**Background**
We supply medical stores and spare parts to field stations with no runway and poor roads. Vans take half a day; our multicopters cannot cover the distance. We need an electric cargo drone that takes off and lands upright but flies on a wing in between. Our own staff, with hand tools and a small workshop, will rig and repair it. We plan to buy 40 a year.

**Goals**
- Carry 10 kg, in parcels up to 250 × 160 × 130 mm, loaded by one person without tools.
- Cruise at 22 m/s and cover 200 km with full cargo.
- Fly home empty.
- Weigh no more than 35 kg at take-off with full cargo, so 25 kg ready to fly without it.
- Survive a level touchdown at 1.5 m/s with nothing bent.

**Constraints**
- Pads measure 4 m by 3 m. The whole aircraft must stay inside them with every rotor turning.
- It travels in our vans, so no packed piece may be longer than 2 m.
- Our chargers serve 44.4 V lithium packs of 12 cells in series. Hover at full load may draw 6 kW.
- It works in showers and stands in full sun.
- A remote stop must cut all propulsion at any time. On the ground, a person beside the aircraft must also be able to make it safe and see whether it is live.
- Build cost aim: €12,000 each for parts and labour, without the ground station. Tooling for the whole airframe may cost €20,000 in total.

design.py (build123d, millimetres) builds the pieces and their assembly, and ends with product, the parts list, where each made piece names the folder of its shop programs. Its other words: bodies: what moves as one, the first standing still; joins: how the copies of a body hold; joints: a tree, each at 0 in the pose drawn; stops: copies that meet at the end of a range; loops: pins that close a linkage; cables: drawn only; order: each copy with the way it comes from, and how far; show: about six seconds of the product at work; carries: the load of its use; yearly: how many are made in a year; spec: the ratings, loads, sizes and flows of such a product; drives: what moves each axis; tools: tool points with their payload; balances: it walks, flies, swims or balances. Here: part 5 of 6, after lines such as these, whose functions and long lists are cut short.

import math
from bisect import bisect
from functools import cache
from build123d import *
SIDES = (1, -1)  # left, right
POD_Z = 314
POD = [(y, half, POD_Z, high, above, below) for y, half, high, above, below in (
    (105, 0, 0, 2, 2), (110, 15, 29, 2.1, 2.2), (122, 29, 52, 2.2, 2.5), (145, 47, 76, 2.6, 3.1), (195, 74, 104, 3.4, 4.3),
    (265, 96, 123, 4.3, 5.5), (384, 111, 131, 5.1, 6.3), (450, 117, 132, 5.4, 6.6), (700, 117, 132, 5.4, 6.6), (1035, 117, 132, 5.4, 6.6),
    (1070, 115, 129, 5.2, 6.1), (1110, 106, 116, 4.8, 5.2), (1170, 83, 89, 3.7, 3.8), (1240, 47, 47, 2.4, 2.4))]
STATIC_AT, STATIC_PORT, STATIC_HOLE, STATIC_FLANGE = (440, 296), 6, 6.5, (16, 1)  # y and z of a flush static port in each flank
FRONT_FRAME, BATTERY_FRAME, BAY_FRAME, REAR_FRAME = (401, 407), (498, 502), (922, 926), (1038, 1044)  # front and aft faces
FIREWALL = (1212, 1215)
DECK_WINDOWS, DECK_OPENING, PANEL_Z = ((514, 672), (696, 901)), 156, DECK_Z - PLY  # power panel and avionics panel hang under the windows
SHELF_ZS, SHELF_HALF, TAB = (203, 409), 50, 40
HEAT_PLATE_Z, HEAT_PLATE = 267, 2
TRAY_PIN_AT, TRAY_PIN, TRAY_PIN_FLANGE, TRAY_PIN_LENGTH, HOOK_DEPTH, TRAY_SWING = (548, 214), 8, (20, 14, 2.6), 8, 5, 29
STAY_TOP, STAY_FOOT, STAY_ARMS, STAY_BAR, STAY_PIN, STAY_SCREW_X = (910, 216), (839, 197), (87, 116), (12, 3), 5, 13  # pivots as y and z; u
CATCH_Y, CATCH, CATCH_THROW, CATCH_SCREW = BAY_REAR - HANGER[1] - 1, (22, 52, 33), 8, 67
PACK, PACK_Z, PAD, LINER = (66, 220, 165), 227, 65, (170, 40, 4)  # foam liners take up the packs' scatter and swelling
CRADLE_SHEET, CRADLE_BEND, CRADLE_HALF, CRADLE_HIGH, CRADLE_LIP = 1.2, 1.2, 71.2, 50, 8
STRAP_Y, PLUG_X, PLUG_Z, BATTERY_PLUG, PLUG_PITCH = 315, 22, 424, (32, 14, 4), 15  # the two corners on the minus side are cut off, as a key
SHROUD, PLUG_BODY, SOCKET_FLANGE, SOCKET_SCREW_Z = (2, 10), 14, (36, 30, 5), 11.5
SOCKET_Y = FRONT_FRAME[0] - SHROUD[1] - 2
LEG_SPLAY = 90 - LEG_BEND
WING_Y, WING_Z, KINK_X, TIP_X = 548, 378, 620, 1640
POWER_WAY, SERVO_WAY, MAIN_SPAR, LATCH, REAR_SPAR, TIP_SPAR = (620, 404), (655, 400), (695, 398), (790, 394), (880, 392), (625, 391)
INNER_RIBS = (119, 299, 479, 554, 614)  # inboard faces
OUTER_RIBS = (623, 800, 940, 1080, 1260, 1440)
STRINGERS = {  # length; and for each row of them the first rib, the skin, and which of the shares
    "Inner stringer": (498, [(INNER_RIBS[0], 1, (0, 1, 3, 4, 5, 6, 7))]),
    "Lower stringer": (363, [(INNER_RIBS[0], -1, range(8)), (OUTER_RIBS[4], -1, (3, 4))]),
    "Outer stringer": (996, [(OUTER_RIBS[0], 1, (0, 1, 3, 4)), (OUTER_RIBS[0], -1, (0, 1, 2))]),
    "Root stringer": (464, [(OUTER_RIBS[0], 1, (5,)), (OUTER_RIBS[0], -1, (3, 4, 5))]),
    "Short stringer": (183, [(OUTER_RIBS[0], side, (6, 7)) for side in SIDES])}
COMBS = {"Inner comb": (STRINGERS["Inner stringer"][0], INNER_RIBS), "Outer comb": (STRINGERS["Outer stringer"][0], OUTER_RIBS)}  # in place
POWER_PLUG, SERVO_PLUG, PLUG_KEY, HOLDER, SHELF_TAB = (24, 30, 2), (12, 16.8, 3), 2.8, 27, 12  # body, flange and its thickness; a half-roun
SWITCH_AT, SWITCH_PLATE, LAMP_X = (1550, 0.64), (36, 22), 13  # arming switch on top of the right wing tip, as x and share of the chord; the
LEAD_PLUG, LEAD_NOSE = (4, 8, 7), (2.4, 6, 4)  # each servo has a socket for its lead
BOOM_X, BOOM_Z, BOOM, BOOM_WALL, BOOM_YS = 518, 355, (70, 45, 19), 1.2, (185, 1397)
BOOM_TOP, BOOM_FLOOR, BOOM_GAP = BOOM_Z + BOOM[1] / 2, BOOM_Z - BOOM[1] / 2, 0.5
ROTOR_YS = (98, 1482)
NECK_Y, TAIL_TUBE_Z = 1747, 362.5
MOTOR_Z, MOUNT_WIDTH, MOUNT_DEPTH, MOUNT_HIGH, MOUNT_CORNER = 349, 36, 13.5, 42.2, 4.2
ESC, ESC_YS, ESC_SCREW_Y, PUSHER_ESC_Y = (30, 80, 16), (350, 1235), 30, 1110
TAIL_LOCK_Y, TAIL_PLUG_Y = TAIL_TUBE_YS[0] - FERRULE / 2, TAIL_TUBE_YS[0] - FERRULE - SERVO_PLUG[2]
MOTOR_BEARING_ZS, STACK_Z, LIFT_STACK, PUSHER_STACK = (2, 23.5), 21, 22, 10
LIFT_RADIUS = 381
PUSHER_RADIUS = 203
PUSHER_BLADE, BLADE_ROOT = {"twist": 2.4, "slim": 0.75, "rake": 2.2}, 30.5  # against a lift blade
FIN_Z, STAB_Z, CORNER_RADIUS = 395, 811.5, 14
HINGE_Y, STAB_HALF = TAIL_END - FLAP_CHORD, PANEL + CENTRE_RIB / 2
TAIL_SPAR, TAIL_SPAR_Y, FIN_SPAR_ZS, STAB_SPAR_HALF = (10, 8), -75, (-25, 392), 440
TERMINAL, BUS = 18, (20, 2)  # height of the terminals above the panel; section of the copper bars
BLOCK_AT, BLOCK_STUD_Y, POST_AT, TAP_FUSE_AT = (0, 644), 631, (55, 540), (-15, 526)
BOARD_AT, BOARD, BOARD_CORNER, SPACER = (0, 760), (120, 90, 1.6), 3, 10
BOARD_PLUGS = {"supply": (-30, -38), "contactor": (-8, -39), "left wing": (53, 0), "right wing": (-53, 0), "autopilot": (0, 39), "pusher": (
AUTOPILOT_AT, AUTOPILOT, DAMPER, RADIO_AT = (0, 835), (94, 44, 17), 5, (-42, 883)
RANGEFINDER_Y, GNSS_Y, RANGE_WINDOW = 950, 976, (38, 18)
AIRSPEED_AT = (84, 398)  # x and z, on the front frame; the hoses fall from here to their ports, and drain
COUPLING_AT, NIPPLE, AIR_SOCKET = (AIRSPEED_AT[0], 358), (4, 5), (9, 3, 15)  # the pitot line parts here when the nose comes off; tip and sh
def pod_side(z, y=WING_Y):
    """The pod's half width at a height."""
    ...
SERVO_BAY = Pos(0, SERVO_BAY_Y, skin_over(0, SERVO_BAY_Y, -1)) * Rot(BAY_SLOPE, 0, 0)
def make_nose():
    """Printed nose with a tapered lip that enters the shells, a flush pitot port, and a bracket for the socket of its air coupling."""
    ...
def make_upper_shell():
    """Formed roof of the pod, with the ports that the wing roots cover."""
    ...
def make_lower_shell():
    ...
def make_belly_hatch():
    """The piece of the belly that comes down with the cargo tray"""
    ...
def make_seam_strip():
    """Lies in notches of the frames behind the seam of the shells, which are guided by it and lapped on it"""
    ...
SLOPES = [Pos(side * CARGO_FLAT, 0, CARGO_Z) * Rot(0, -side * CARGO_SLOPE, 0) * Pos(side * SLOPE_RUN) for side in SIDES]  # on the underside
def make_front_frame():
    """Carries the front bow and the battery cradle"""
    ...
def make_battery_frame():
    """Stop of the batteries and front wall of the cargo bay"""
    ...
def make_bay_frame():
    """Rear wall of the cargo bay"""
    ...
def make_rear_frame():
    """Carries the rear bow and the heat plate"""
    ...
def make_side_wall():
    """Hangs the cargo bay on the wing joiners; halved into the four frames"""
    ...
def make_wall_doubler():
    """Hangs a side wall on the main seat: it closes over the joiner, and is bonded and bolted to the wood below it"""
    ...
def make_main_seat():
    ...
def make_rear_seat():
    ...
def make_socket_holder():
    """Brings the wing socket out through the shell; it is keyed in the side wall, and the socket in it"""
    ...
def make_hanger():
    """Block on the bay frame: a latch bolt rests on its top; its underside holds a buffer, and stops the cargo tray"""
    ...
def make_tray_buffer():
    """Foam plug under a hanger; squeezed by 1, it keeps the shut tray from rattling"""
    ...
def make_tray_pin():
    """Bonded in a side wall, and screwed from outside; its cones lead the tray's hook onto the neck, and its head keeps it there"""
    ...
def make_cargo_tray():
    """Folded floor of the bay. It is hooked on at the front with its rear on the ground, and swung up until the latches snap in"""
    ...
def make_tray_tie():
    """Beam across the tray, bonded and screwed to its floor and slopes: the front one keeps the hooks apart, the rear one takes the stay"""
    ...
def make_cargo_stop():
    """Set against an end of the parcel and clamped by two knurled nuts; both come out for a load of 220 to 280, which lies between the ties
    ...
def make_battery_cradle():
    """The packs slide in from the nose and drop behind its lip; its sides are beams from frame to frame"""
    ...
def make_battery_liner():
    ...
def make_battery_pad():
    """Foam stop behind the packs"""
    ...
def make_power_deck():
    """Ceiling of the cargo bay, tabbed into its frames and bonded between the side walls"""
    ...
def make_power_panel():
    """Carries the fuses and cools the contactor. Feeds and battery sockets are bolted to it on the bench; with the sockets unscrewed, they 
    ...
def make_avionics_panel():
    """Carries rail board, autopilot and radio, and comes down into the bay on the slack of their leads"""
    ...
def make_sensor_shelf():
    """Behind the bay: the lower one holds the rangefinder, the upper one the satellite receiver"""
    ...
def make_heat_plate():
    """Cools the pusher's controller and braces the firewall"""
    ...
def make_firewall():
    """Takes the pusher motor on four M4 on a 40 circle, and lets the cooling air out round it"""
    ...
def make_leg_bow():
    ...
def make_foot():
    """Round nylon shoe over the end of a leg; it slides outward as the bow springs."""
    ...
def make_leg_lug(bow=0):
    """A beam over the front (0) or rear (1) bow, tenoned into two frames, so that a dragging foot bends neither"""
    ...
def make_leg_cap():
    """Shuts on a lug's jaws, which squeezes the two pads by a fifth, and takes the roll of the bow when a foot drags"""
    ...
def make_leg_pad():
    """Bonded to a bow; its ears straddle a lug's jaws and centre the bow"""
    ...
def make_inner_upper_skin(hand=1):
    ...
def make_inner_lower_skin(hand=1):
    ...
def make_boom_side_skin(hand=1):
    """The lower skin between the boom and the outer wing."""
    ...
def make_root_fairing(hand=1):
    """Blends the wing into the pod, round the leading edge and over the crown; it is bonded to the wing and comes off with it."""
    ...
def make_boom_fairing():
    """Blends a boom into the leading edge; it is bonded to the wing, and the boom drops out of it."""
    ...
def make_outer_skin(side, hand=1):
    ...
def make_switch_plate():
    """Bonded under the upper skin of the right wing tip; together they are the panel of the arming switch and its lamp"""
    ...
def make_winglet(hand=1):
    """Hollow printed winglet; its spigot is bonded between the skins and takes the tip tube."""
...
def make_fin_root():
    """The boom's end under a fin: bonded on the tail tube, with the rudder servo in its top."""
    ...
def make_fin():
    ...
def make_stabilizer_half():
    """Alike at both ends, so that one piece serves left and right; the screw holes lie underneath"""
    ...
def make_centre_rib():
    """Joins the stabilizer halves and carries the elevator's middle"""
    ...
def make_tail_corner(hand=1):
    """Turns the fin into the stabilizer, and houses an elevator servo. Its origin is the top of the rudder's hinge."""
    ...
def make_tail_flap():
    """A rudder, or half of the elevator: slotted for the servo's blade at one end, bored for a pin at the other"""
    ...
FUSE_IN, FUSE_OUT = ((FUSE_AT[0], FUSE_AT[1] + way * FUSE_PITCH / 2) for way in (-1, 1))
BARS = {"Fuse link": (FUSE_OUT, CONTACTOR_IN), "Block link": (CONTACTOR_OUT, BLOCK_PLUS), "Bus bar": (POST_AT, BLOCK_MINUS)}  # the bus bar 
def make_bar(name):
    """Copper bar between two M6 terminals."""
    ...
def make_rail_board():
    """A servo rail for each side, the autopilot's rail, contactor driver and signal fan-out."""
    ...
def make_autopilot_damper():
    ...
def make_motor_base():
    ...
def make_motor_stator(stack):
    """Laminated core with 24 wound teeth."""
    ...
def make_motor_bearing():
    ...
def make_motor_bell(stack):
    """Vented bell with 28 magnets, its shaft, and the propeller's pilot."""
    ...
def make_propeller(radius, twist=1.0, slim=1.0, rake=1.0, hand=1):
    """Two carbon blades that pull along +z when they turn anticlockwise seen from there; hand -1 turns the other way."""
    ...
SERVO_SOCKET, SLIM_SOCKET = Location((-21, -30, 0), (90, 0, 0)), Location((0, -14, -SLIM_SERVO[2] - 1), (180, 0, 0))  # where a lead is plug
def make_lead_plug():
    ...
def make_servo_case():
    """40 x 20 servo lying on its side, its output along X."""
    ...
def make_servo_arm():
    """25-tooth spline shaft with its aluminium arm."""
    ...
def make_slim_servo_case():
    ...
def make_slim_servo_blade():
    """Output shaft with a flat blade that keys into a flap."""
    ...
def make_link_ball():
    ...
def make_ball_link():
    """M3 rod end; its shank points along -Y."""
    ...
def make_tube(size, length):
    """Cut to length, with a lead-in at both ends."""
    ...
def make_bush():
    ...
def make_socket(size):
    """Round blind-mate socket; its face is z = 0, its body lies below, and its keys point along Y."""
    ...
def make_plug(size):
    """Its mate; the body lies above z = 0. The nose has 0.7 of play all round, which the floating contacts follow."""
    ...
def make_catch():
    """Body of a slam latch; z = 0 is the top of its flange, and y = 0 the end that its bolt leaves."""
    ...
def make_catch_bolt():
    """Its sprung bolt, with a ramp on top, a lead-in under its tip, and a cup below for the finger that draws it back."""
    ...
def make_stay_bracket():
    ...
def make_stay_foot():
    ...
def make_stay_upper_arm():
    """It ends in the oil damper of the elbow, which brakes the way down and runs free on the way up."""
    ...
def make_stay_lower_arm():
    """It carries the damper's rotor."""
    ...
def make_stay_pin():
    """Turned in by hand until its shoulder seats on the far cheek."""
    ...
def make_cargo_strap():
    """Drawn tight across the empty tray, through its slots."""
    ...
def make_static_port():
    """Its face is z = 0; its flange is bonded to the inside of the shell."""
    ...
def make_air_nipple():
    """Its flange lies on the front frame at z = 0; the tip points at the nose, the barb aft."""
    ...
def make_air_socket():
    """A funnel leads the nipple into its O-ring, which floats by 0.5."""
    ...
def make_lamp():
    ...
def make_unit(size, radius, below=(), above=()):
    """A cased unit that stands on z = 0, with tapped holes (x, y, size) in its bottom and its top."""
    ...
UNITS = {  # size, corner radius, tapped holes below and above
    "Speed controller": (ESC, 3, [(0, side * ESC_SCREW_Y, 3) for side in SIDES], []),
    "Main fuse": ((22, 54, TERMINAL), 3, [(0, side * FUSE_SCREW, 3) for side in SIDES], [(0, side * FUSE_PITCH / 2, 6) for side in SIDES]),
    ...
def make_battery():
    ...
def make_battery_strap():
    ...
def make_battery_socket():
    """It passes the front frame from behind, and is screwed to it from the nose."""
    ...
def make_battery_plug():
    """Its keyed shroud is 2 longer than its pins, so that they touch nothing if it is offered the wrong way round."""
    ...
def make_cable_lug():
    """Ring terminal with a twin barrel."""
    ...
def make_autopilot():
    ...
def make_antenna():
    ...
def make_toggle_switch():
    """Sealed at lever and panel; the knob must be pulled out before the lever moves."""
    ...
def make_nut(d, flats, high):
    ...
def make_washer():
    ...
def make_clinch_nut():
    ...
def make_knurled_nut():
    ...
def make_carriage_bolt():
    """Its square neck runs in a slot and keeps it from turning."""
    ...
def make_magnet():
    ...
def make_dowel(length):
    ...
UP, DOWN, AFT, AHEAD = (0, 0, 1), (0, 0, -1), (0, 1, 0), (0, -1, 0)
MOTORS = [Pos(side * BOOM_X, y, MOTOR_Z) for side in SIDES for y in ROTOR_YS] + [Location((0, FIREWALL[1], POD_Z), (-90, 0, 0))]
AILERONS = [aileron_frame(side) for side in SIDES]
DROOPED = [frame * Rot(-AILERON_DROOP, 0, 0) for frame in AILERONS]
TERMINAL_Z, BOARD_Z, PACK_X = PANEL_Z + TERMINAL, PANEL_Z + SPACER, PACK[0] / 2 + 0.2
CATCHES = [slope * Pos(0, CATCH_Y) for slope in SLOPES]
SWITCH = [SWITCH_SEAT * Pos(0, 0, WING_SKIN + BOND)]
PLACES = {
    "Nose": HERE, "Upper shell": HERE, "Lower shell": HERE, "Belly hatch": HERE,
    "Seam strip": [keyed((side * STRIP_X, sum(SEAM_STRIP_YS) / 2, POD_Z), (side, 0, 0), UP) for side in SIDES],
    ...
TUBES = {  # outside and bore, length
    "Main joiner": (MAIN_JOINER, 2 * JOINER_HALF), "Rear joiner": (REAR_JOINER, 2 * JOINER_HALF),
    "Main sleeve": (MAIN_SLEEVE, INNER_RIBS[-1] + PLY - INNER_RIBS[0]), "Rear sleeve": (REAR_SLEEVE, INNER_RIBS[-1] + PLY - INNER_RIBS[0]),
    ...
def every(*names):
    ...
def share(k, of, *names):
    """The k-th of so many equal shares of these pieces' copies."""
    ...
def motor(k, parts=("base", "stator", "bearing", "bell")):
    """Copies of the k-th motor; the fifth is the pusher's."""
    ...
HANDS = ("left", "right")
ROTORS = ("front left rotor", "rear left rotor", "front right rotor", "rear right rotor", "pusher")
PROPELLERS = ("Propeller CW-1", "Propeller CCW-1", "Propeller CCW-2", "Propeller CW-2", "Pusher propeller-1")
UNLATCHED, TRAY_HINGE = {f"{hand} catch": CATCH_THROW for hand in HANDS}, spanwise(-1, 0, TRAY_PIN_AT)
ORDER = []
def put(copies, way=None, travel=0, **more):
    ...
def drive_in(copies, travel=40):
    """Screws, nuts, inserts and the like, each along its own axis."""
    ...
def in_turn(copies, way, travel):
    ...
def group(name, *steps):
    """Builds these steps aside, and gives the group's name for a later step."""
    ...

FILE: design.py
def build_pod():
    walls = [group(f"{hand} wall", put(share(k, 2, "Side wall")), put(share(k, 2, "Wall doubler", "Rear seat", "Root latch nut"), (-SIDES[k], 0, 0), 20), put(share(k, 2, "Main seat"), (-SIDES[k], 0, 0), 20),
                   *[drive_in(share(k, 2, f"Doubler {piece}")) for piece in ("screw", "washer", "nut")]) for k, hand in enumerate(HANDS)]
    battery_frame = group("battery frame", put(every("Battery frame")), put(every("Battery pad"), AHEAD, 20))
    deck = group("deck", put(every("Power deck")), put(every("Panel nut"), UP, 20))
    bay_frame = group("bay frame", put(every("Bay frame")), put(every("Hanger"), AHEAD, 20), drive_in(every("Hanger screw")), put(every("Tray buffer"), DOWN, 30),
                      put(every("Antenna", "Stay nut"), AFT, 20))
    front_frame = group("front frame", put(every("Front frame")), put(every("Airspeed sensor", "Air nipple") + share(0, 2, "Nose magnet"), AHEAD, 30))
    cradle = group("cradle", put(every("Battery cradle")), put(every("Battery liner"), UP, 60))
    power = group("power", put(every("Power panel")), put(every("Main fuse", "Contactor", "Fuse block", "Avionics fuse", "Bus post"), UP, 30), drive_in(every("Unit screw", "Post screw")),
                  put(every(*BARS), UP, 50), put(every("Cable lug"), UP, 50), drive_in(every("Terminal screw")))
    avionics = group("avionics", put(every("Avionics panel")), put(every("Radio", "Board spacer", "Autopilot damper"), UP, 30), drive_in(every("Radio screw", "Spacer screw")),
                     put(every("Rail board", "Autopilot"), UP, 50), drive_in(every("Board screw")))
    lower_shelf = group("lower shelf", put(["Sensor shelf-1"]), put(every("Rangefinder"), DOWN, 30), drive_in(share(0, 2, "Sensor screw")))
    upper_shelf = group("upper shelf", put(["Sensor shelf-2"]), put(every("Satellite receiver"), UP, 30), drive_in(share(1, 2, "Sensor screw")))
    heat_plate = group("heat plate", put(every("Heat plate")), put(share(4, 5, "Speed controller"), UP, 30), drive_in(share(4, 5, "Controller screw")))
    pusher = group("pusher drive", put(every("Firewall")), put(motor(4), AFT, 80), drive_in(every("Pusher screw")), put(heat_plate, AHEAD, 30))
    bows = [group(f"{end} bow", put(share(k, 2, "Leg bow")), put(share(k, 2, "Leg pad")[::2], UP, 20), put(share(k, 2, "Leg pad")[1::2], DOWN, 200),
                  *[put([foot], (side * math.sin(math.radians(LEG_SPLAY)), 0, -math.cos(math.radians(LEG_SPLAY))), 40) for foot, side in zip(share(k, 2, "Foot"), SIDES)]) for k, end in enumerate(("front", "rear"))]
    belly_shell = group("lower shell", put(every("Lower shell")), drive_in(every("Static port"), 20))
    steps = put(battery_frame) + put(deck, AFT, 20) + put(bay_frame, AFT, 20) + in_turn(walls[0] + walls[1], UP, 300) + drive_in(every("Tray pin"), 20)
    steps += drive_in(every("Tray pin washer"), 20) + drive_in(every("Tray pin screw"))
    steps += put(every("Leg lug"), AHEAD, 110) + put(every("Rear leg lug"), AFT, 130) + put(lower_shelf, AFT, 130) + put(upper_shelf, AFT, 130) + put(every("Rear frame"), AFT, 60)
    steps += put(front_frame, AHEAD, 60) + put(cradle, AHEAD, 130) + put(pusher, AFT, 30) + drive_in(every("Seam strip"), 20) + put(belly_shell, DOWN, 150) + put(every("Upper shell"), UP, 150)
    steps += drive_in(every("Socket holder")) + drive_in(share(0, 4, "Power socket") + share(2, 4, "Power socket") + every("Root latch pin"))
    steps += put(power, DOWN, 240) + put(avionics, DOWN, 240) + drive_in(every("Panel screw"), 200)  # each panel is wired under the open bay, then lifted
    for socket in every("Battery socket"):  # they hang on their feeds, and are drawn forward through the battery frame to be reached from the nose
        steps += put([socket], path=[[0, 30, 0], [0, 0, -60], [0, -200, 0]])
    steps += drive_in(every("Socket screw"), 160) + put(every("Stay bracket", "Stay upper arm", "Stay lower arm"), path=[[0, -20, 0], [0, 0, -170]]) + drive_in(every("Stay screw"))
    steps += in_turn(bows[0] + bows[1], DOWN, 30) + put(every("Leg cap"), DOWN, 200)
    return steps + drive_in(every("Leg bolt"), 220) + put(every("Main joiner", "Rear joiner"), (1, 0, 0), 800)


def stiffen(k, outer):
    """Comb and stringers of one wing panel, each into its notches."""
    comb = list(COMBS)[outer]
    stringers = [copy for name in STRINGERS for copy, row in zip(share(k, 2, name), stringer_rows(name)) if (row[0] > KINK_X) == outer]
    return put(share(k, 2, comb), Plane(PLACES[comb][k]).y_dir, 30) + drive_in(stringers, 60)


def build_inner_wing(k):
    own, hand, out, back = lambda *names: share(k, 2, *names), HANDS[k], (SIDES[k], 0, 0), (-SIDES[k], 0, 0)
    ribs = own("Inner rib")
    root = group(f"{hand} root rib", put(ribs[:1]), put(own("Latch block")[:1], out, 30), drive_in(own("Latch screw")[:2]), put(own("Power plug")[:1], back, 20))
    end = group(f"{hand} end rib", put(ribs[-1:]), put(own("Latch block")[1:], back, 30), drive_in(own("Latch screw")[2:]), put(own("Servo socket")[:1], out, 30))
    shelf = group(f"{hand} plug shelf", put(own("Plug shelf")), put(own("Power plug")[1:], DOWN, 20))
    boom_rib = group(f"{hand} boom rib", put(ribs[2:3]), put(own("Hardpoint spacer"), out, 30), put(own("Front hardpoint", "Rear hardpoint"), out, 30), drive_in(own("Hardpoint screw"), 60), put(shelf, out, 90))
    return group(f"{hand} inner wing", put(root), put(own("Main sleeve", "Rear sleeve"), out, 30), in_turn(ribs[1:2] + boom_rib + ribs[3:4] + end, out, 340), stiffen(k, 0), put(own("Inner nose rod"), AHEAD, 20),
                 put(every(f"Inner lower skin {hand}", f"Boom side skin {hand}"), DOWN, 40), put(every(f"Inner upper skin {hand}"), UP, 70), put(every(f"Root fairing {hand}"), back, 60),
                 put(own("Boom fairing"), AHEAD, 40))


def build_aileron(k):
    """The aileron with its hinge ribs, linkage and servo."""
    own, hand = lambda *names: share(k, 2, *names), HANDS[k]
    plus, up = Plane(AILERONS[k]).x_dir, Plane(DROOPED[k]).z_dir
    ends = [own("Ball link")[n:n + 1] + own("Link ball")[n:n + 1] for n in range(2)]
    along = PLACES["Pushrod"][k].z_axis.direction
    link = group(f"{hand} link", put(own("Pushrod")), *[put(own("Pushrod nut")[n:n + 1], along * -SIDES[n], 30) + put(ends[n], along * -SIDES[n], 30) for n in range(2)])
    bay = Plane(AILERONS[k] * SERVO_BAY).z_dir
    servo = group(f"{hand} servo", put(own("Servo cover")), put(own("Servo case", "Servo arm"), plus, 80), drive_in(own("Servo screw"), 60), drive_in(share(k, 6, "Lead plug")),
                  put(own("Link nut")[1:], path=[list(Plane(AILERONS[k]).y_dir * 9), [0, 0, 60]]), put(link, bay, 60), drive_in(own("Link screw")[1:], 60),
                  put(own("Servo frame"), bay, 50), drive_in(own("Cover screw")))
    hinges = [group(f"{hand} {end} hinge", put(own(f"{end.title()} hinge rib")), put(own("Hinge bush")[n:n + 1], plus * SIDES[k] * SIDES[n], 20)) for n, end in enumerate(("inner", "outer"))]
    return group(f"{hand} aileron", put(own("Aileron horn")), put(own("Hinge tube"), plus, 340),
                 in_turn(own("Aileron rib")[1::-1], -plus, 170), in_turn(own("Aileron rib")[2:], plus, 170), put(own("Aileron upper skin"), up, 40), put(own("Aileron lower skin"), -up, 60),
                 put(hinges[0], plus * -SIDES[k], 20), put(hinges[1], plus * SIDES[k], 20), put(servo, -bay, 70), drive_in(own("Link screw")[:1], 320), drive_in(own("Link nut")[:1], 340))


def build_outer_wing(k):
    own, hand, out, back = lambda *names: share(k, 2, *names), HANDS[k], (SIDES[k], 0, 0), (-SIDES[k], 0, 0)
    ribs = own(*[f"Outer rib {n + 1}" for n in range(len(OUTER_RIBS))])
    aileron, aft = build_aileron(k), Plane(AILERONS[k]).y_dir
    web = group("compass web", put(own("Aileron web")), put(every("Compass"), -aft, 20)) if hand == "left" else own("Aileron web")
    inside = -Plane(SWITCH[0]).z_dir
    upper = every("Outer upper skin left") if hand == "left" else group("switch skin", put(every("Outer upper skin right")), put(every("Switch plate"), inside, 20),
                                                                        put(every("Arming switch", "Armed lamp"), inside, 40), drive_in(every("Switch nut")))
    return group(f"{hand} outer wing", put(ribs[:1]), put(own("Outer latch pin") + own("Servo plug")[:1], back, 30), drive_in(own("Outer latch nut")), put(own("Outer spar", "Outer pin"), out, 240),
                 in_turn(ribs[1:4], out, 300), put(own("Tip tube"), out, 300), in_turn(ribs[4:], out, 400), put(own("Outer nose rod"), AHEAD, 20),
                 put(web, aft, 250), stiffen(k, 1), put(aileron, DOWN, 90), put(every(f"Winglet {hand}"), out, 40),
                 put(every(f"Outer lower skin {hand}"), DOWN, 60), put(upper, UP, 200))


def build_boom(k):
    own, hand = lambda *names: share(k, 2, *names), HANDS[k]
    socket = group(f"{hand} tail socket", put(own("Tail socket holder")), put(own("Servo socket")[1:], AFT, 30))
    rear_mount = group(f"{hand} rear mount", put(own("Rear motor mount")), put(socket, path=[[0, -15, 0], [0, 0, 40]]))
    covers = [copy for n in (2 * k, 2 * k + 1) for copy in group(f"controller {n + 1}", put(share(n, 4, "Controller cover")), put(share(n, 5, "Speed controller"), UP, 30), drive_in(share(n, 5, "Controller screw")))]
    nuts = [step for nut, way in zip(own("Hatch nut"), 2 * SIDES) for step in put([nut], path=[[0, 0, 2], [0, way * 20, 0], [0, 0, -30]])]  # through the hatch, and drawn in with a screw
    return group(f"{hand} boom", put(own("Boom")), nuts, drive_in(own("Boom sleeve"), 60), put(own("Backing bar"), DOWN, 20), put(own("Power socket")[1:], UP, 30),
                 put(own("Front motor mount"), AHEAD, 70), put(rear_mount, AFT, 70), drive_in(own("Mount screw")), put(own("Front nacelle"), AHEAD, 140), put(own("Rear nacelle"), AFT, 260),
                 drive_in(own("Nacelle screw")), put(motor(2 * k), UP, 60), put(motor(2 * k + 1), UP, 60), drive_in(own("Motor screw")), in_turn(covers, DOWN, 40), drive_in(own("Hatch screw")))


def build_tail():
    fins = []
    for k, hand in enumerate(HANDS):
        own, servo = lambda *names: share(k, 2, *names), lambda n: group(f"tail servo {n + 1}", put(share(n, 4, "Tail servo case", "Tail servo blade")), drive_in(share(n + 2, 6, "Lead plug")))
        corner = group(f"{hand} corner", put(every(f"Tail corner {hand}")), drive_in(own("Stabilizer insert"), 60), put(servo(k + 2), (-SIDES[k], 0, 0), 80), drive_in(share(k + 2, 4, "Tail servo screw")))
        rudder = group(f"{hand} rudder", put(share(k, 4, "Tail flap")), put(own("Rudder pin"), UP, 30))
        fin = group(f"{hand} fin", put(own("Fin")), drive_in(own("Fin insert")), put(own("Fin spar"), UP, 420), put(corner, UP, 40))
        fins.append(group(f"{hand} tail side", put(own("Fin root")), put(own("Tail tube"), AHEAD, 170), put(own("Tail ferrule"), AHEAD, 30), put(own("Servo plug")[1:], AHEAD, 20),
                          put(servo(k), UP, 60), drive_in(share(k, 4, "Tail servo screw")), put(rudder, UP, 20), put(fin, UP, 430), drive_in(own("Fin screw"), 80)))
    stabilizer = group("stabilizer", put(every("Centre rib")), put(every("Stabilizer spar", "Elevator pin"), (1, 0, 0), 460),
                       *[put(share(k, 2, "Stabilizer half") + share(k + 2, 4, "Tail flap"), (side, 0, 0), 460) for k, side in enumerate(SIDES)])
    return group("tail", put(stabilizer), put(fins[0], (1, 0, 0), 100), put(fins[1], (-1, 0, 0), 100), drive_in(every("Stabilizer screw")))


steps = build_pod()
for k, side in enumerate(SIDES):
    steps += put(build_inner_wing(k), (side, 0, 0), 560) + drive_in(share(2 * k, 4, "Latch lock screw"), 60)
    steps += put(build_boom(k), DOWN, 80) + drive_in(share(k, 2, "Boom bolt"), 80)
    steps += put(build_outer_wing(k), (side, 0, 0), 240) + drive_in(share(2 * k + 1, 4, "Latch lock screw"), 60)
steps += put(build_tail(), AFT, 220) + drive_in(every("Tail lock screw", "Clamp screw"))
for k in range(len(ROTORS)):
    steps += in_turn([f"Hub plate-{2 * k + 1}", PROPELLERS[k], f"Hub plate-{2 * k + 2}"], MOTORS[k].z_axis.direction, 40) + drive_in(share(k, 5, "Hub screw"))
steps += [step for copy in every("Battery") for step in put([copy], path=[[0, 0, CRADLE_LIP], [0, -260, 0]])]
steps += put(every("Battery strap"), in_place="tied") + drive_in(every("Battery plug"), 160)
steps += put(group("nose", put(every("Nose")), drive_in(every("Nose insert")), put(share(1, 2, "Nose magnet") + every("Air socket"), AFT, 30)), AHEAD, 420) + drive_in(every("Nose screw"))
rear_tie = group("rear tie", put(["Tray tie-2"]), put(every("Stay foot"), AFT, 20), drive_in(every("Stay foot screw")))
floor = group("cargo floor", put(every("Cargo tray")), drive_in(every("Catch nut"), 60), in_turn(["Tray tie-1", *rear_tie], UP, 60), drive_in(every("Tie screw")),
              put(every("Cargo stop"), UP, 60), drive_in(every("Stop bolt")), drive_in(every("Stop nut"), 60),
              put(every("Belly hatch"), DOWN, 30), put(every("Cargo strap"), in_place="tied"))
lowered = Plane(Rot(-TRAY_SWING, 0, 0))
steps += put(floor, turn={"at": list(TRAY_HINGE.position), "axis": [-1, 0, 0], "angle": TRAY_SWING}, path=[list(lowered.z_dir * HOOK_DEPTH), list(lowered.y_dir * 22), [0, 0, -90]])
opening = (CATCHES[0] * Pos(-2, -CATCH[1] / 2, 15)).position  # the stay's pin can be reached through a latch's opening, or with the tray down
steps += put(every("Stay pin"), path=[[16, 0, 0], list(opening - Vector(16, *STAY_FOOT)), list(Plane(SLOPES[0]).z_dir * -60)])
for k, slope in enumerate(SLOPES):
    steps += put(share(k, 2, "Catch", "Catch bolt"), path=[[0, 0.6 - CATCH_THROW, 0], list(Plane(slope).z_dir * -50)])
steps += drive_in(every("Catch screw"))
ORDER += steps

# ---------------------------------------------------------------- cables
# Rails
#   44.4 V, 135 A in hover, 496 A with all five motors at their peak: both packs > keyed 250 A plugs > 500 A fuse > 400 A contactor, which precharges the controllers
#     > fuse block with 125 A for each controller (thin-wall 10 AWG pairs; in hover 42 A to a front and 26 A to a rear one, and 105 A peak)
#   44.4 V, 3 A: the packs' lug, ahead of the main fuse > 5 A fuse beside it > rail board, so that autopilot and servos outlive any fault of the drives
#   8 V, 5 A, twice: rail board > the aileron, rudder and elevator servo of one side, 5 A with all three stalled; the left rail also feeds the compass
#   5 V, 3 A: rail board > contactor's input, and autopilot > satellite receiver, radio, rangefinder, air data sensor
# Drives
#   each motor: three phase leads and a Hall index lead from its own controller, which brakes it and parks the blades
#   controllers and servos: pulses from the autopilot > rail board > wing cables > plugs at wing root, boom, outer wing, tail and each servo
#   compass: a CAN pair from the autopilot through the left wing's plugs
#   arming switch and lamp: from the rail board through three contacts of the right wing's plugs, and the servos' ground
# Stop: the arming switch and the autopilot's remote stop each work a transistor in the contactor's input; either one cuts all five drives. The contactor lights the lamp while they are live
#   the switch's lead carries 2 mA behind a resistor, and a break under 0.3 s is bridged. In flight the rail board holds the input on, and only the remote stop cuts it
# Leads have a loop wherever a panel, controller, servo or fin comes away before it is unplugged; the pitot line parts at its coupling
# Ties, edge guards and the bullet plugs at controllers and motors are left out

CABLES = []
RED, BLACK, GREY, ORANGE = "red rubber", "black rubber", "grey rubber", "orange rubber"
WIRE, PHASE, FEED, SERVO_LEAD, THIN, HOSE = 3.8, 3.5, 6.4, 3, 2.5, 4  # grey and orange leads are sheathed, with two cores or more


def lead(d, finish, *corners):
    """A cable along straight runs, rounded to 3.4 diameters at each corner."""
    points = [Vector(corner) for corner in corners]
    ways = [(b - a).normalized() for a, b in zip(points, points[1:])]
    through = [(points[0], ways[0])]
    for point, a, b in zip(points[1:], ways, ways[1:]):
        reach = 3.4 * d * max(math.tan(math.radians(a.get_angle(b)) / 2), 0.3)
        through += [(point - a * reach, a), (point + b * reach, b)]
    CABLES.append({"d": d, "finish": finish, "through": [["airframe", list(point), list(way)] for point, way in [*through, (points[-1], ways[-1])]]})


def on_board(plug):
    return BOARD_AT[0] + BOARD_PLUGS[plug][0], BOARD_AT[1] + BOARD_PLUGS[plug][1]


BOARD_TOP, CARRIER_TOP, LUG_Y, OUTLET_Y, LOOP_Y, LOOP_Z = BOARD_Z + BOARD[2], PANEL_Z + DAMPER + AUTOPILOT[2], FUSE_IN[1] - 14, BLOCK_AT[1] + 13, 536, 436
POLES = ((RED, -4.5), (BLACK, 4.5))  # colour, and place in the plugs
MOTOR_LEADS = ((PHASE, BLACK, -13, -26), (PHASE, BLACK, -9, -21.5), (PHASE, BLACK, 9, 21.5), (2, GREY, 13, 26))  # size, colour, place at the controller and beside the mount

for side, hand in zip(SIDES, HANDS):
    y, z = POWER_WAY
    boom = lambda x, y, z: (side * (BOOM_X + x), y, z)
    socket_x, plug_x, plug_z, socket_z = INNER_RIBS[0] - 16, INNER_RIBS[0] + 3.5, BOOM_TOP + 7.5, BOOM_TOP - 12
    low, run, high = BOOM_FLOOR + 8, BOOM_Z - 5, BOOM_TOP - 10  # in the boom
    plus, minus = (side * PLUG_X + way * PLUG_PITCH / 2 for way in SIDES)  # alike in both sockets
    feed_y = FRONT_FRAME[1] + SOCKET_FLANGE[2]
    for colour, x in ((RED, plus), (BLACK, minus)):
        lead(FEED, colour, (x, 332, PACK_Z + PACK[2]), (x, 332, PLUG_Z), (x, SOCKET_Y - PLUG_BODY, PLUG_Z))
    x = FUSE_IN[0] + side * 4
    lead(FEED, RED, (plus, feed_y, PLUG_Z), (plus, 440, PLUG_Z), (plus - 9, 465, 410), (x, LUG_Y, 410), (x, LUG_Y, TERMINAL_Z + 12))
    x = POST_AT[0] + side * 4
    lead(FEED, BLACK, (minus, feed_y, PLUG_Z), (minus, 450 - 8 * side, PLUG_Z), (x, LUG_Y - 36 + 4 * side, PLUG_Z), (x, LUG_Y, PLUG_Z), (x, LUG_Y, TERMINAL_Z + BUS[1] + 12))
    for way, outlets, esc, motor_y, end in zip((-1, 1), ((71, 64), (57, 50)), ESC_YS, ROTOR_YS, BOOM_YS):
        level, far, near = z - way * 4.5, esc + way * ESC[1] / 2, esc - way * ESC[1] / 2
        past_bolts = lambda x: [boom(x, 644, run), boom(x - 14, 660, run), boom(x - 14, 925, run)] if way > 0 else [boom(x, 580, run)]
        to_controller = lambda x: [*past_bolts(x), boom(x, near - way * 60, high), boom(x, far + way * 15, high), boom(x, far + way * 15, low), boom(x, far, low)]
        for (colour, shift), x in zip(POLES, outlets):
            x *= side
            lead(WIRE, colour, (x, OUTLET_Y, TERMINAL_Z), (x, OUTLET_Y, LOOP_Z), (x, LOOP_Y, LOOP_Z), (x, LOOP_Y, level), (x, y + shift, level), (side * socket_x, y + shift, level))
            lead(WIRE, colour, (side * plug_x, y + shift, level), boom(-way * 4.5, y + shift, level), boom(-way * 4.5, y + shift, plug_z))
            lead(WIRE, colour, boom(shift, y + way * 4.5, socket_z), boom(shift, y + way * 4.5, run), *to_controller(shift))
        lead(THIN, GREY, boom(0, y + way * 9, socket_z), boom(0, y + way * 9, run), *to_controller(0))
        for d, colour, x, wide in MOTOR_LEADS:
            lead(d, colour, boom(x, near, low), boom(x, near - way * 15, low), boom(x, near - way * 15, high), boom(x, end - way * 98, high), boom(wide, end - way * 60, MOTOR_Z + 3.5),
                 boom(wide, motor_y - way * math.sqrt(35 ** 2 - wide ** 2), MOTOR_Z + 3.5))
    x, board_y = on_board(f"{hand} wing")
    lead(4, GREY, (x, board_y, BOARD_TOP), (x, board_y, 421), (x, 825, 421), (side * 83, 825, 421), (side * 83, 675, 421), (side * 83, 645, z + 9), (side * 83, y, z + 9), (side * socket_x, y, z + 9))
    lead(4, GREY, (side * plug_x, y, z + 9), boom(9, y, z + 9), boom(9, y, plug_z))
    lead(SERVO_LEAD, ORANGE, (side * plug_x, y, z - 9), (side * 150, y, z - 9), (side * 240, *SERVO_WAY), (side * (KINK_X - 15), *SERVO_WAY))
    plug, (way_y, way_z) = PLACES["Lead plug"][side < 0], SERVO_WAY
    lead(SERVO_LEAD, ORANGE, (side * (KINK_X + 6.5), way_y + 2.5, way_z), (side * 1235, way_y + 2.5, way_z), (side * 1235, 682, 396), (plug * Pos(0, 0, 30)).position, (plug * Pos(0, 0, LEAD_PLUG[2])).position)
    lead(SERVO_LEAD, ORANGE, boom(9, y, socket_z), boom(9, y, 345), boom(9, 680, 345), boom(23, 720, 341), boom(23, 1529, 341), boom(23, 1529, TAIL_TUBE_Z), boom(0, 1529, TAIL_TUBE_Z),
         boom(0, TAIL_PLUG_Y - 15, TAIL_TUBE_Z))
    start, spar = TAIL_PLUG_Y + 6.5, HINGE_Y + TAIL_SPAR_Y
    _, plug_y, plug_top = SLIM_SOCKET.position + Vector(0, HINGE_Y, FIN_Z)
    lead(THIN, ORANGE, boom(2.5, start, TAIL_TUBE_Z), boom(2.5, 1900, TAIL_TUBE_Z), boom(10, 1925, 364), boom(10, 2000, 364), boom(9, 2090, 375), boom(0, 2090, plug_top - 4),
         boom(0, plug_y + LEAD_PLUG[1] / 2, plug_top - 4))
    lead(THIN, ORANGE, boom(-2.5, start, TAIL_TUBE_Z), boom(-2.5, 1900, TAIL_TUBE_Z), boom(-11, 1925, 366), boom(-11, 2020, 366), boom(-11, 2020, 348.5), boom(-11, 1955, 348.5), boom(4, 1955, 359),
         boom(0, spar, 359), boom(0, spar, STAB_Z), boom(-32, spar, STAB_Z), boom(-60, plug_y, STAB_Z), (PLACES["Lead plug"][4 + (side < 0)] * Pos(0, 0, LEAD_PLUG[2])).position)

esc_in, esc_out, esc_z = PUSHER_ESC_Y - ESC[1] / 2, PUSHER_ESC_Y + ESC[1] / 2, HEAT_PLATE_Z + HEAT_PLATE + 9
to_pusher = lambda x, end: [(x, 900, 418), (x, 950, 418), (x, 950, 300), (x, 980, 300), (end, 1015, 292), (end, 1040, 292), (end, 1058, esc_z), (end, esc_in, esc_z)]
for colour, shift in POLES:
    lead(WIRE, colour, *[(shift - 12, y, z) for y, z in ((OUTLET_Y, TERMINAL_Z), (OUTLET_Y, 405), (LOOP_Y, 405), (LOOP_Y, LOOP_Z), (680, LOOP_Z))], (62 + shift, 830, LOOP_Z), *to_pusher(62 + shift, shift))
x, y = on_board("pusher")
lead(THIN, GREY, (x, y, BOARD_TOP), (x, y, 392), (x, 735, 392), (x, 735, 414), *to_pusher(50, -10))
for (d, colour, *_), x in zip(MOTOR_LEADS, (-7, -2.5, 2, 6.5)):
    lead(d, colour, (x, esc_out, esc_z), (x, esc_out + 16, esc_z), (x, FIREWALL[0] - 16, POD_Z - 27), (x, FIREWALL[1], POD_Z - 27))
x, y = on_board("supply")
tap, tap_top = TAP_FUSE_AT[0] - UNITS["Avionics fuse"][0][0] / 2, PANEL_Z + UNITS["Avionics fuse"][0][2]
lead(THIN, RED, (FUSE_IN[0] + 8, LUG_Y, tap_top - 3), (tap, LUG_Y, tap_top - 3))
for colour, x, start, z in ((RED, x, LUG_Y, tap_top), (BLACK, x + 4, OUTLET_Y, TERMINAL_Z)):
    lead(THIN, colour, (x, start, z), (x, start, 420), (x, 790, 420), (x, 790, 400), (x, y, 400), (x, y, BOARD_TOP))
x, y = on_board("contactor")
half = UNITS["Contactor"][0][0] / 2
lead(THIN, GREY, (half, 600, 362), (80, 600, 362), (80, 690, 362), (70, 725, 376), (70, 780, 376), (70, 780, 396), (70, y, 396), (x, y, 396), (x, y, BOARD_TOP))
y, z = SERVO_WAY[0] - 2.5, SERVO_WAY[1]
at_switch = lambda x, z: (SWITCH[0] * Pos(x, 0, z)).position
lead(THIN, GREY, (-KINK_X - 6.5, y, z), (-1490, y, z), at_switch(-35, -15.5), at_switch(-5, -15.5))
lead(2, GREY, at_switch(LAMP_X, -8), at_switch(LAMP_X, -15.5), at_switch(5, -15.5))
x, y = AUTOPILOT_AT
lead(4, GREY, (-28, y - 8, CARRIER_TOP), (-28, y - 8, 403), (*on_board("autopilot"), 403), (*on_board("autopilot"), BOARD_TOP))
lead(3, GREY, (26, y - 10, CARRIER_TOP), (26, y - 10, 398), (24, 755, 398), (24, 755, 421), (40, 900, 420), (40, GNSS_Y, 420), (26, GNSS_Y, 420))
lead(3, GREY, (43, y + 10, CARRIER_TOP), (43, y + 10, 386), (45, 775, 386), (45, 775, 408), (42, 940, 408), (42, 940, 275), (0, RANGEFINDER_Y, 235), (0, RANGEFINDER_Y, SHELF_ZS[0]))
lead(3, GREY, (-AUTOPILOT[0] / 2, y, 365), (-64, y, 365), (-64, 856, 359), (-64, RADIO_AT[1] - 15, 359))
lead(THIN, BLACK, (-62, 872, PANEL_Z + 13), (-62, 872, 377), (-68, 800, 377), (-68, 800, 408), (-62, 915, 408), (-62, 945, 382), (0, 945, 382), (0, BAY_FRAME[1] + 1.5, 366),
     (0, BAY_FRAME[1] + 1.5, PACK_Z + 120))
way_y, way_z = POWER_WAY[0], POWER_WAY[1] - 9
lead(THIN, GREY, (AUTOPILOT[0] / 2, y - 13, 366), (62, y - 13, 366), (62, y - 13, 386), (68, 855, 386), (89, 855, 375), (89, way_y, 375), (89, way_y, way_z), (INNER_RIBS[0] - 16, way_y, way_z))
way_y, way_z = SERVO_WAY[0] - 2.5, SERVO_WAY[1]
lead(THIN, GREY, (KINK_X + 6.5, way_y, way_z), (1275, way_y, way_z), *[(PLACES["Compass"][0] * Pos(0, 0, z)).position for z in (30, UNITS["Compass"][0][2])])
x, z = AIRSPEED_AT
lead(3, GREY, (x, FRONT_FRAME[0], z + 9), (x, 420, z + 9), (86, 452, 412), (68, 485, 404), (68, 510, 404), (80, 545, 380), (86, 575, 366), (86, y + 30, 366), (58, y + 30, 364), (58, y, 364),
     (AUTOPILOT[0] / 2, y, 364))
# Hoses: they carry air, not current
y, port_z = STATIC_AT
barb = pod_side(port_z, y) - 10
lead(HOSE, "white rubber", (barb, y, port_z), (x, y, port_z), (x, y, z - 3), (x, FRONT_FRAME[0], z - 3))
lead(HOSE, "white rubber", (-barb, y, port_z), (-x, y, port_z), (-x, y, 412), (55, y, 412), (x, y, z + 3), (x, FRONT_FRAME[0], z + 3))
air_z = COUPLING_AT[1]
lead(HOSE, "white rubber", (x, FRONT_FRAME[1] + 7, air_z), (x, 430, air_z), (x, 430, z - 9), (x, FRONT_FRAME[0], z - 9))
lead(HOSE, "white rubber", (x, FRONT_FRAME[0] - AIR_SOCKET[2] - 7, air_z), (x, 305, air_z), (75, 245, 350), (69, 204, 338), (0, 154, POD_Z), (0, POD[0][0] + 6, POD_Z))

# ---------------------------------------------------------------- the aircraft


def placed(name, piece):
    return [place * piece for place in PLACES[name]]


if __name__ == "__main__":
    assembly = Compound(children=[
        *placed("Nose", make_nose()),  # Nose
        *placed("Upper shell", make_upper_shell()),  # Upper shell
        *placed("Lower shell", make_lower_shell()),  # Lower shell
        *placed("Belly hatch", make_belly_hatch()),  # Belly hatch
        *placed("Seam strip", make_seam_strip()),  # Seam strip
        *placed("Switch plate", make_switch_plate()),  # Switch plate
        *placed("Front frame", make_front_frame()),  # Front frame
        *placed("Battery frame", make_battery_frame()),  # Battery frame
        *placed("Bay frame", make_bay_frame()),  # Bay frame
        *placed("Rear frame", make_rear_frame()),  # Rear frame
        *placed("Side wall", make_side_wall()),  # Side wall
        *placed("Wall doubler", make_wall_doubler()),  # Wall doubler
        *placed("Power deck", make_power_deck()),  # Power deck
        *placed("Power panel", make_power_panel()),  # Power panel
        *placed("Avionics panel", make_avionics_panel()),  # Avionics panel
        *placed("Sensor shelf", make_sensor_shelf()),  # Sensor shelf
        *placed("Firewall", make_firewall()),  # Firewall
        *placed("Heat plate", make_heat_plate()),  # Heat plate
        *placed("Main seat", make_main_seat()),  # Main seat
        *placed("Rear seat", make_rear_seat()),  # Rear seat
        *placed("Socket holder", make_socket_holder()),  # Socket holder
        *placed("Hanger", make_hanger()),  # Hanger
        *placed("Tray buffer", make_tray_buffer()),  # Tray buffer
        *placed("Cargo tray", make_cargo_tray()),  # Cargo tray
        *placed("Tray tie", make_tray_tie()),  # Tray tie
        *placed("Cargo stop", make_cargo_stop()),  # Cargo stop
        *placed("Tray pin", make_tray_pin()),  # Tray pin
        *placed("Battery cradle", make_battery_cradle()),  # Battery cradle
        *placed("Battery pad", make_battery_pad()),  # Battery pad
        *placed("Battery liner", make_battery_liner()),  # Battery liner
        *placed("Autopilot damper", make_autopilot_damper()),  # Autopilot damper
        *placed("Leg bow", make_leg_bow()),  # Leg bow
        *placed("Foot", make_foot()),  # Foot
        *placed("Leg lug", make_leg_lug()),  # Leg lug
        *placed("Rear leg lug", make_leg_lug(1)),  # Rear leg lug
        *placed("Leg cap", make_leg_cap()),  # Leg cap
        *placed("Leg pad", make_leg_pad()),  # Leg pad
        *placed("Bus bar", make_bar("Bus bar")),  # Bus bar
        *placed("Fuse link", make_bar("Fuse link")),  # Fuse link
        *placed("Block link", make_bar("Block link")),  # Block link
        *placed("Rail board", make_rail_board()),  # Rail board
        *placed("Inner upper skin left", make_inner_upper_skin(1)),  # Inner upper skin left
        *placed("Inner upper skin right", make_inner_upper_skin(-1)),  # Inner upper skin right
        *placed("Inner lower skin left", make_inner_lower_skin(1)),  # Inner lower skin left
        *placed("Inner lower skin right", make_inner_lower_skin(-1)),  # Inner lower skin right
        *placed("Boom side skin left", make_boom_side_skin(1)),  # Boom side skin left
        *placed("Boom side skin right", make_boom_side_skin(-1)),  # Boom side skin right
        *placed("Outer upper skin left", make_outer_skin(1, 1)),  # Outer upper skin left
        *placed("Outer upper skin right", make_outer_skin(1, -1)),  # Outer upper skin right
        *placed("Outer lower skin left", make_outer_skin(-1, 1)),  # Outer lower skin left
        *placed("Outer lower skin right", make_outer_skin(-1, -1)),  # Outer lower skin right
        *placed("Winglet left", make_winglet(1)),  # Winglet left
        *placed("Winglet right", make_winglet(-1)),  # Winglet right
        *placed("Root fairing left", make_root_fairing(1)),  # Root fairing left
        *placed("Root fairing right", make_root_fairing(-1)),  # Root fairing right
        *placed("Boom fairing", make_boom_fairing()),  # Boom fairing
        *placed("Inner rib", make_inner_rib()),  # Inner rib
        *placed("Outer rib 1", make_outer_rib(1)),  # Outer rib 1
        *placed("Outer rib 2", make_outer_rib(2)),  # Outer rib 2
        *placed("Outer rib 3", make_outer_rib(3)),  # Outer rib 3
        *placed("Outer rib 4", make_outer_rib(4)),  # Outer rib 4
        *placed("Outer rib 5", make_outer_rib(5)),  # Outer rib 5
        *placed("Outer rib 6", make_outer_rib(6)),  # Outer rib 6
        *placed("Plug shelf", make_plug_shelf()),  # Plug shelf
        *placed("Inner nose rod", make_nose_rod(0)),  # Inner nose rod
        *placed("Outer nose rod", make_nose_rod(1)),  # Outer nose rod
        *placed("Inner stringer", make_stringer("Inner stringer")),  # Inner stringer
        *placed("Lower stringer", make_stringer("Lower stringer")),  # Lower stringer
        *placed("Outer stringer", make_stringer("Outer stringer")),  # Outer stringer
        *placed("Root stringer", make_stringer("Root stringer")),  # Root stringer
        *placed("Short stringer", make_stringer("Short stringer")),  # Short stringer
        *placed("Inner comb", make_comb("Inner comb")),  # Inner comb
        *placed("Outer comb", make_comb("Outer comb")),  # Outer comb
        *placed("Front hardpoint", make_front_hardpoint()),  # Front hardpoint
        *placed("Rear hardpoint", make_rear_hardpoint()),  # Rear hardpoint
        *placed("Hardpoint spacer", make_sleeve("Hardpoint spacer")),  # Hardpoint spacer
        *placed("Latch block", make_latch_block()),  # Latch block
        *placed("Root latch pin", make_latch_pin(0)),  # Root latch pin
        *placed("Outer latch pin", make_latch_pin(1)),  # Outer latch pin
        *placed("Aileron web", make_aileron_web()),  # Aileron web
        *placed("Inner hinge rib", make_hinge_rib(-1)),  # Inner hinge rib
        *placed("Outer hinge rib", make_hinge_rib(1)),  # Outer hinge rib
        *placed("Aileron upper skin", make_aileron_skin(1)),  # Aileron upper skin
        *placed("Aileron lower skin", make_aileron_skin(-1)),  # Aileron lower skin
        *placed("Aileron rib", make_aileron_rib()),  # Aileron rib
        *placed("Aileron horn", make_aileron_horn()),  # Aileron horn
        *placed("Servo frame", make_servo_frame()),  # Servo frame
        *placed("Servo cover", make_servo_cover()),  # Servo cover
        *placed("Boom", make_boom()),  # Boom
        *placed("Backing bar", make_backing_bar()),  # Backing bar
        *placed("Boom sleeve", make_sleeve("Boom sleeve")),  # Boom sleeve
        *placed("Controller cover", make_controller_cover()),  # Controller cover
        *placed("Front motor mount", make_motor_mount(0)),  # Front motor mount
        *placed("Rear motor mount", make_motor_mount(1)),  # Rear motor mount
        *placed("Front nacelle", make_front_nacelle()),  # Front nacelle
        *placed("Rear nacelle", make_rear_nacelle()),  # Rear nacelle
        *placed("Hub plate", make_hub_plate()),  # Hub plate
        *placed("Tail ferrule", make_tail_ferrule()),  # Tail ferrule
        *placed("Tail socket holder", make_tail_socket_holder()),  # Tail socket holder
        *placed("Fin root", make_fin_root()),  # Fin root
        *placed("Fin", make_fin()),  # Fin
        *placed("Tail corner left", make_tail_corner(1)),  # Tail corner left
        *placed("Tail corner right", make_tail_corner(-1)),  # Tail corner right
        *placed("Stabilizer half", make_stabilizer_half()),  # Stabilizer half
        *placed("Centre rib", make_centre_rib()),  # Centre rib
        *placed("Tail flap", make_tail_flap()),  # Tail flap
        *placed("Lift motor base", make_motor_base()),  # Lift motor base
        *placed("Lift motor stator", make_motor_stator(LIFT_STACK)),  # Lift motor stator
        *placed("Lift motor bearing", make_motor_bearing()),  # Lift motor bearing
        *placed("Lift motor bell", make_motor_bell(LIFT_STACK)),  # Lift motor bell
        *placed("Pusher motor base", make_motor_base()),  # Pusher motor base
        *placed("Pusher motor stator", make_motor_stator(PUSHER_STACK)),  # Pusher motor stator
        *placed("Pusher motor bearing", make_motor_bearing()),  # Pusher motor bearing
        *placed("Pusher motor bell", make_motor_bell(PUSHER_STACK)),  # Pusher motor bell
        *placed("Propeller CW", make_propeller(LIFT_RADIUS, hand=-1)),  # Propeller CW
        *placed("Propeller CCW", make_propeller(LIFT_RADIUS)),  # Propeller CCW
        *placed("Pusher propeller", make_propeller(PUSHER_RADIUS, **PUSHER_BLADE)),  # Pusher propeller
        *placed("Servo case", make_servo_case()),  # Servo case
        *placed("Servo arm", make_servo_arm()),  # Servo arm
        *placed("Tail servo case", make_slim_servo_case()),  # Tail servo case
        *placed("Tail servo blade", make_slim_servo_blade()),  # Tail servo blade
        *placed("Link ball", make_link_ball()),  # Link ball
        *placed("Ball link", make_ball_link()),  # Ball link
        *placed("Hinge bush", make_bush()),  # Hinge bush
        *placed("Main joiner", make_tube(*TUBES["Main joiner"])),  # Main joiner
        *placed("Rear joiner", make_tube(*TUBES["Rear joiner"])),  # Rear joiner
        *placed("Main sleeve", make_tube(*TUBES["Main sleeve"])),  # Main sleeve
        *placed("Rear sleeve", make_tube(*TUBES["Rear sleeve"])),  # Rear sleeve
        *placed("Outer spar", make_tube(*TUBES["Outer spar"])),  # Outer spar
        *placed("Outer pin", make_tube(*TUBES["Outer pin"])),  # Outer pin
        *placed("Tip tube", make_tube(*TUBES["Tip tube"])),  # Tip tube
        *placed("Hinge tube", make_tube(*TUBES["Hinge tube"])),  # Hinge tube
        *placed("Tail tube", make_tube(*TUBES["Tail tube"])),  # Tail tube
        *placed("Fin spar", make_tube(*TUBES["Fin spar"])),  # Fin spar
        *placed("Stabilizer spar", make_tube(*TUBES["Stabilizer spar"])),  # Stabilizer spar
        *placed("Speed controller", make_unit(*UNITS["Speed controller"])),  # Speed controller
        *placed("Main fuse", make_unit(*UNITS["Main fuse"])),  # Main fuse
        *placed("Contactor", make_unit(*UNITS["Contactor"])),  # Contactor
        *placed("Fuse block", make_unit(*UNITS["Fuse block"])),  # Fuse block
        *placed("Avionics fuse", make_unit(*UNITS["Avionics fuse"])),  # Avionics fuse
        *placed("Compass", make_unit(*UNITS["Compass"])),  # Compass
        *placed("Bus post", make_unit(*UNITS["Bus post"])),  # Bus post
        *placed("Radio", make_unit(*UNITS["Radio"])),  # Radio
        *placed("Satellite receiver", make_unit(*UNITS["Satellite receiver"])),  # Satellite receiver
        *placed("Rangefinder", make_unit(*UNITS["Rangefinder"])),  # Rangefinder
        *placed("Airspeed sensor", make_unit(*UNITS["Airspeed sensor"])),  # Airspeed sensor
        *placed("Battery", make_battery()),  # Battery
        *placed("Battery strap", make_battery_strap()),  # Battery strap
        *placed("Cargo strap", make_cargo_strap()),  # Cargo strap
        *placed("Catch", make_catch()),  # Catch
        *placed("Catch bolt", make_catch_bolt()),  # Catch bolt
        *placed("Stay bracket", make_stay_bracket()),  # Stay bracket
        *placed("Stay upper arm", make_stay_upper_arm()),  # Stay upper arm
        *placed("Stay lower arm", make_stay_lower_arm()),  # Stay lower arm
        *placed("Stay foot", make_stay_foot()),  # Stay foot
        *placed("Stay pin", make_stay_pin()),  # Stay pin
        *placed("Stop bolt", make_carriage_bolt()),  # Stop bolt
        *placed("Stop nut", make_knurled_nut()),  # Stop nut
        *placed("Catch nut", make_clinch_nut()),  # Catch nut
        *placed("Hatch nut", make_clinch_nut()),  # Hatch nut
        *placed("Battery socket", make_battery_socket()),  # Battery socket
        *placed("Battery plug", make_battery_plug()),  # Battery plug
        *placed("Cable lug", make_cable_lug()),  # Cable lug
        *placed("Autopilot", make_autopilot()),  # Autopilot
        *placed("Antenna", make_antenna()),  # Antenna
        *placed("Arming switch", make_toggle_switch()),  # Arming switch
        *placed("Armed lamp", make_lamp()),  # Armed lamp
        *placed("Static port", make_static_port()),  # Static port
        *placed("Air nipple", make_air_nipple()),  # Air nipple
        *placed("Air socket", make_air_socket()),  # Air socket
        *placed("Switch nut", make_nut(6, 10, 3.2)),  # Switch nut
        *placed("Board spacer", make_nut(3, 5.5, SPACER)),  # Board spacer
        *placed("Power socket", make_socket(POWER_PLUG)),  # Power socket
        *placed("Power plug", make_plug(POWER_PLUG)),  # Power plug
        *placed("Servo socket", make_socket(SERVO_PLUG)),  # Servo socket
        *placed("Servo plug", make_plug(SERVO_PLUG)),  # Servo plug
        *placed("Lead plug", make_lead_plug()),  # Lead plug
        *placed("Root latch nut", make_nut(5, 8, 4.7)),  # Root latch nut
        *placed("Outer latch nut", make_nut(5, 8, 6.2)),  # Outer latch nut
        *placed("Panel nut", make_nut(3, 5.5, 2.4)),  # Panel nut
        *placed("Doubler nut", make_nut(4, 7, 3.2)),  # Doubler nut
        *placed("Stay nut", make_nut(4, 7, 3.2)),  # Stay nut
        *placed("Doubler washer", make_washer()),  # Doubler washer
        *placed("Tray pin washer", make_washer()),  # Tray pin washer
        *placed("Nose magnet", make_magnet()),  # Nose magnet
        *placed("Link nut", make_nut(3, 5.5, 4)),  # Link nut
        *placed("Pushrod nut", make_nut(3, 5.5, 2.4)),  # Pushrod nut
        *placed("Rudder pin", make_dowel(28)),  # Rudder pin
        *placed("Elevator pin", make_dowel(40)),  # Elevator pin
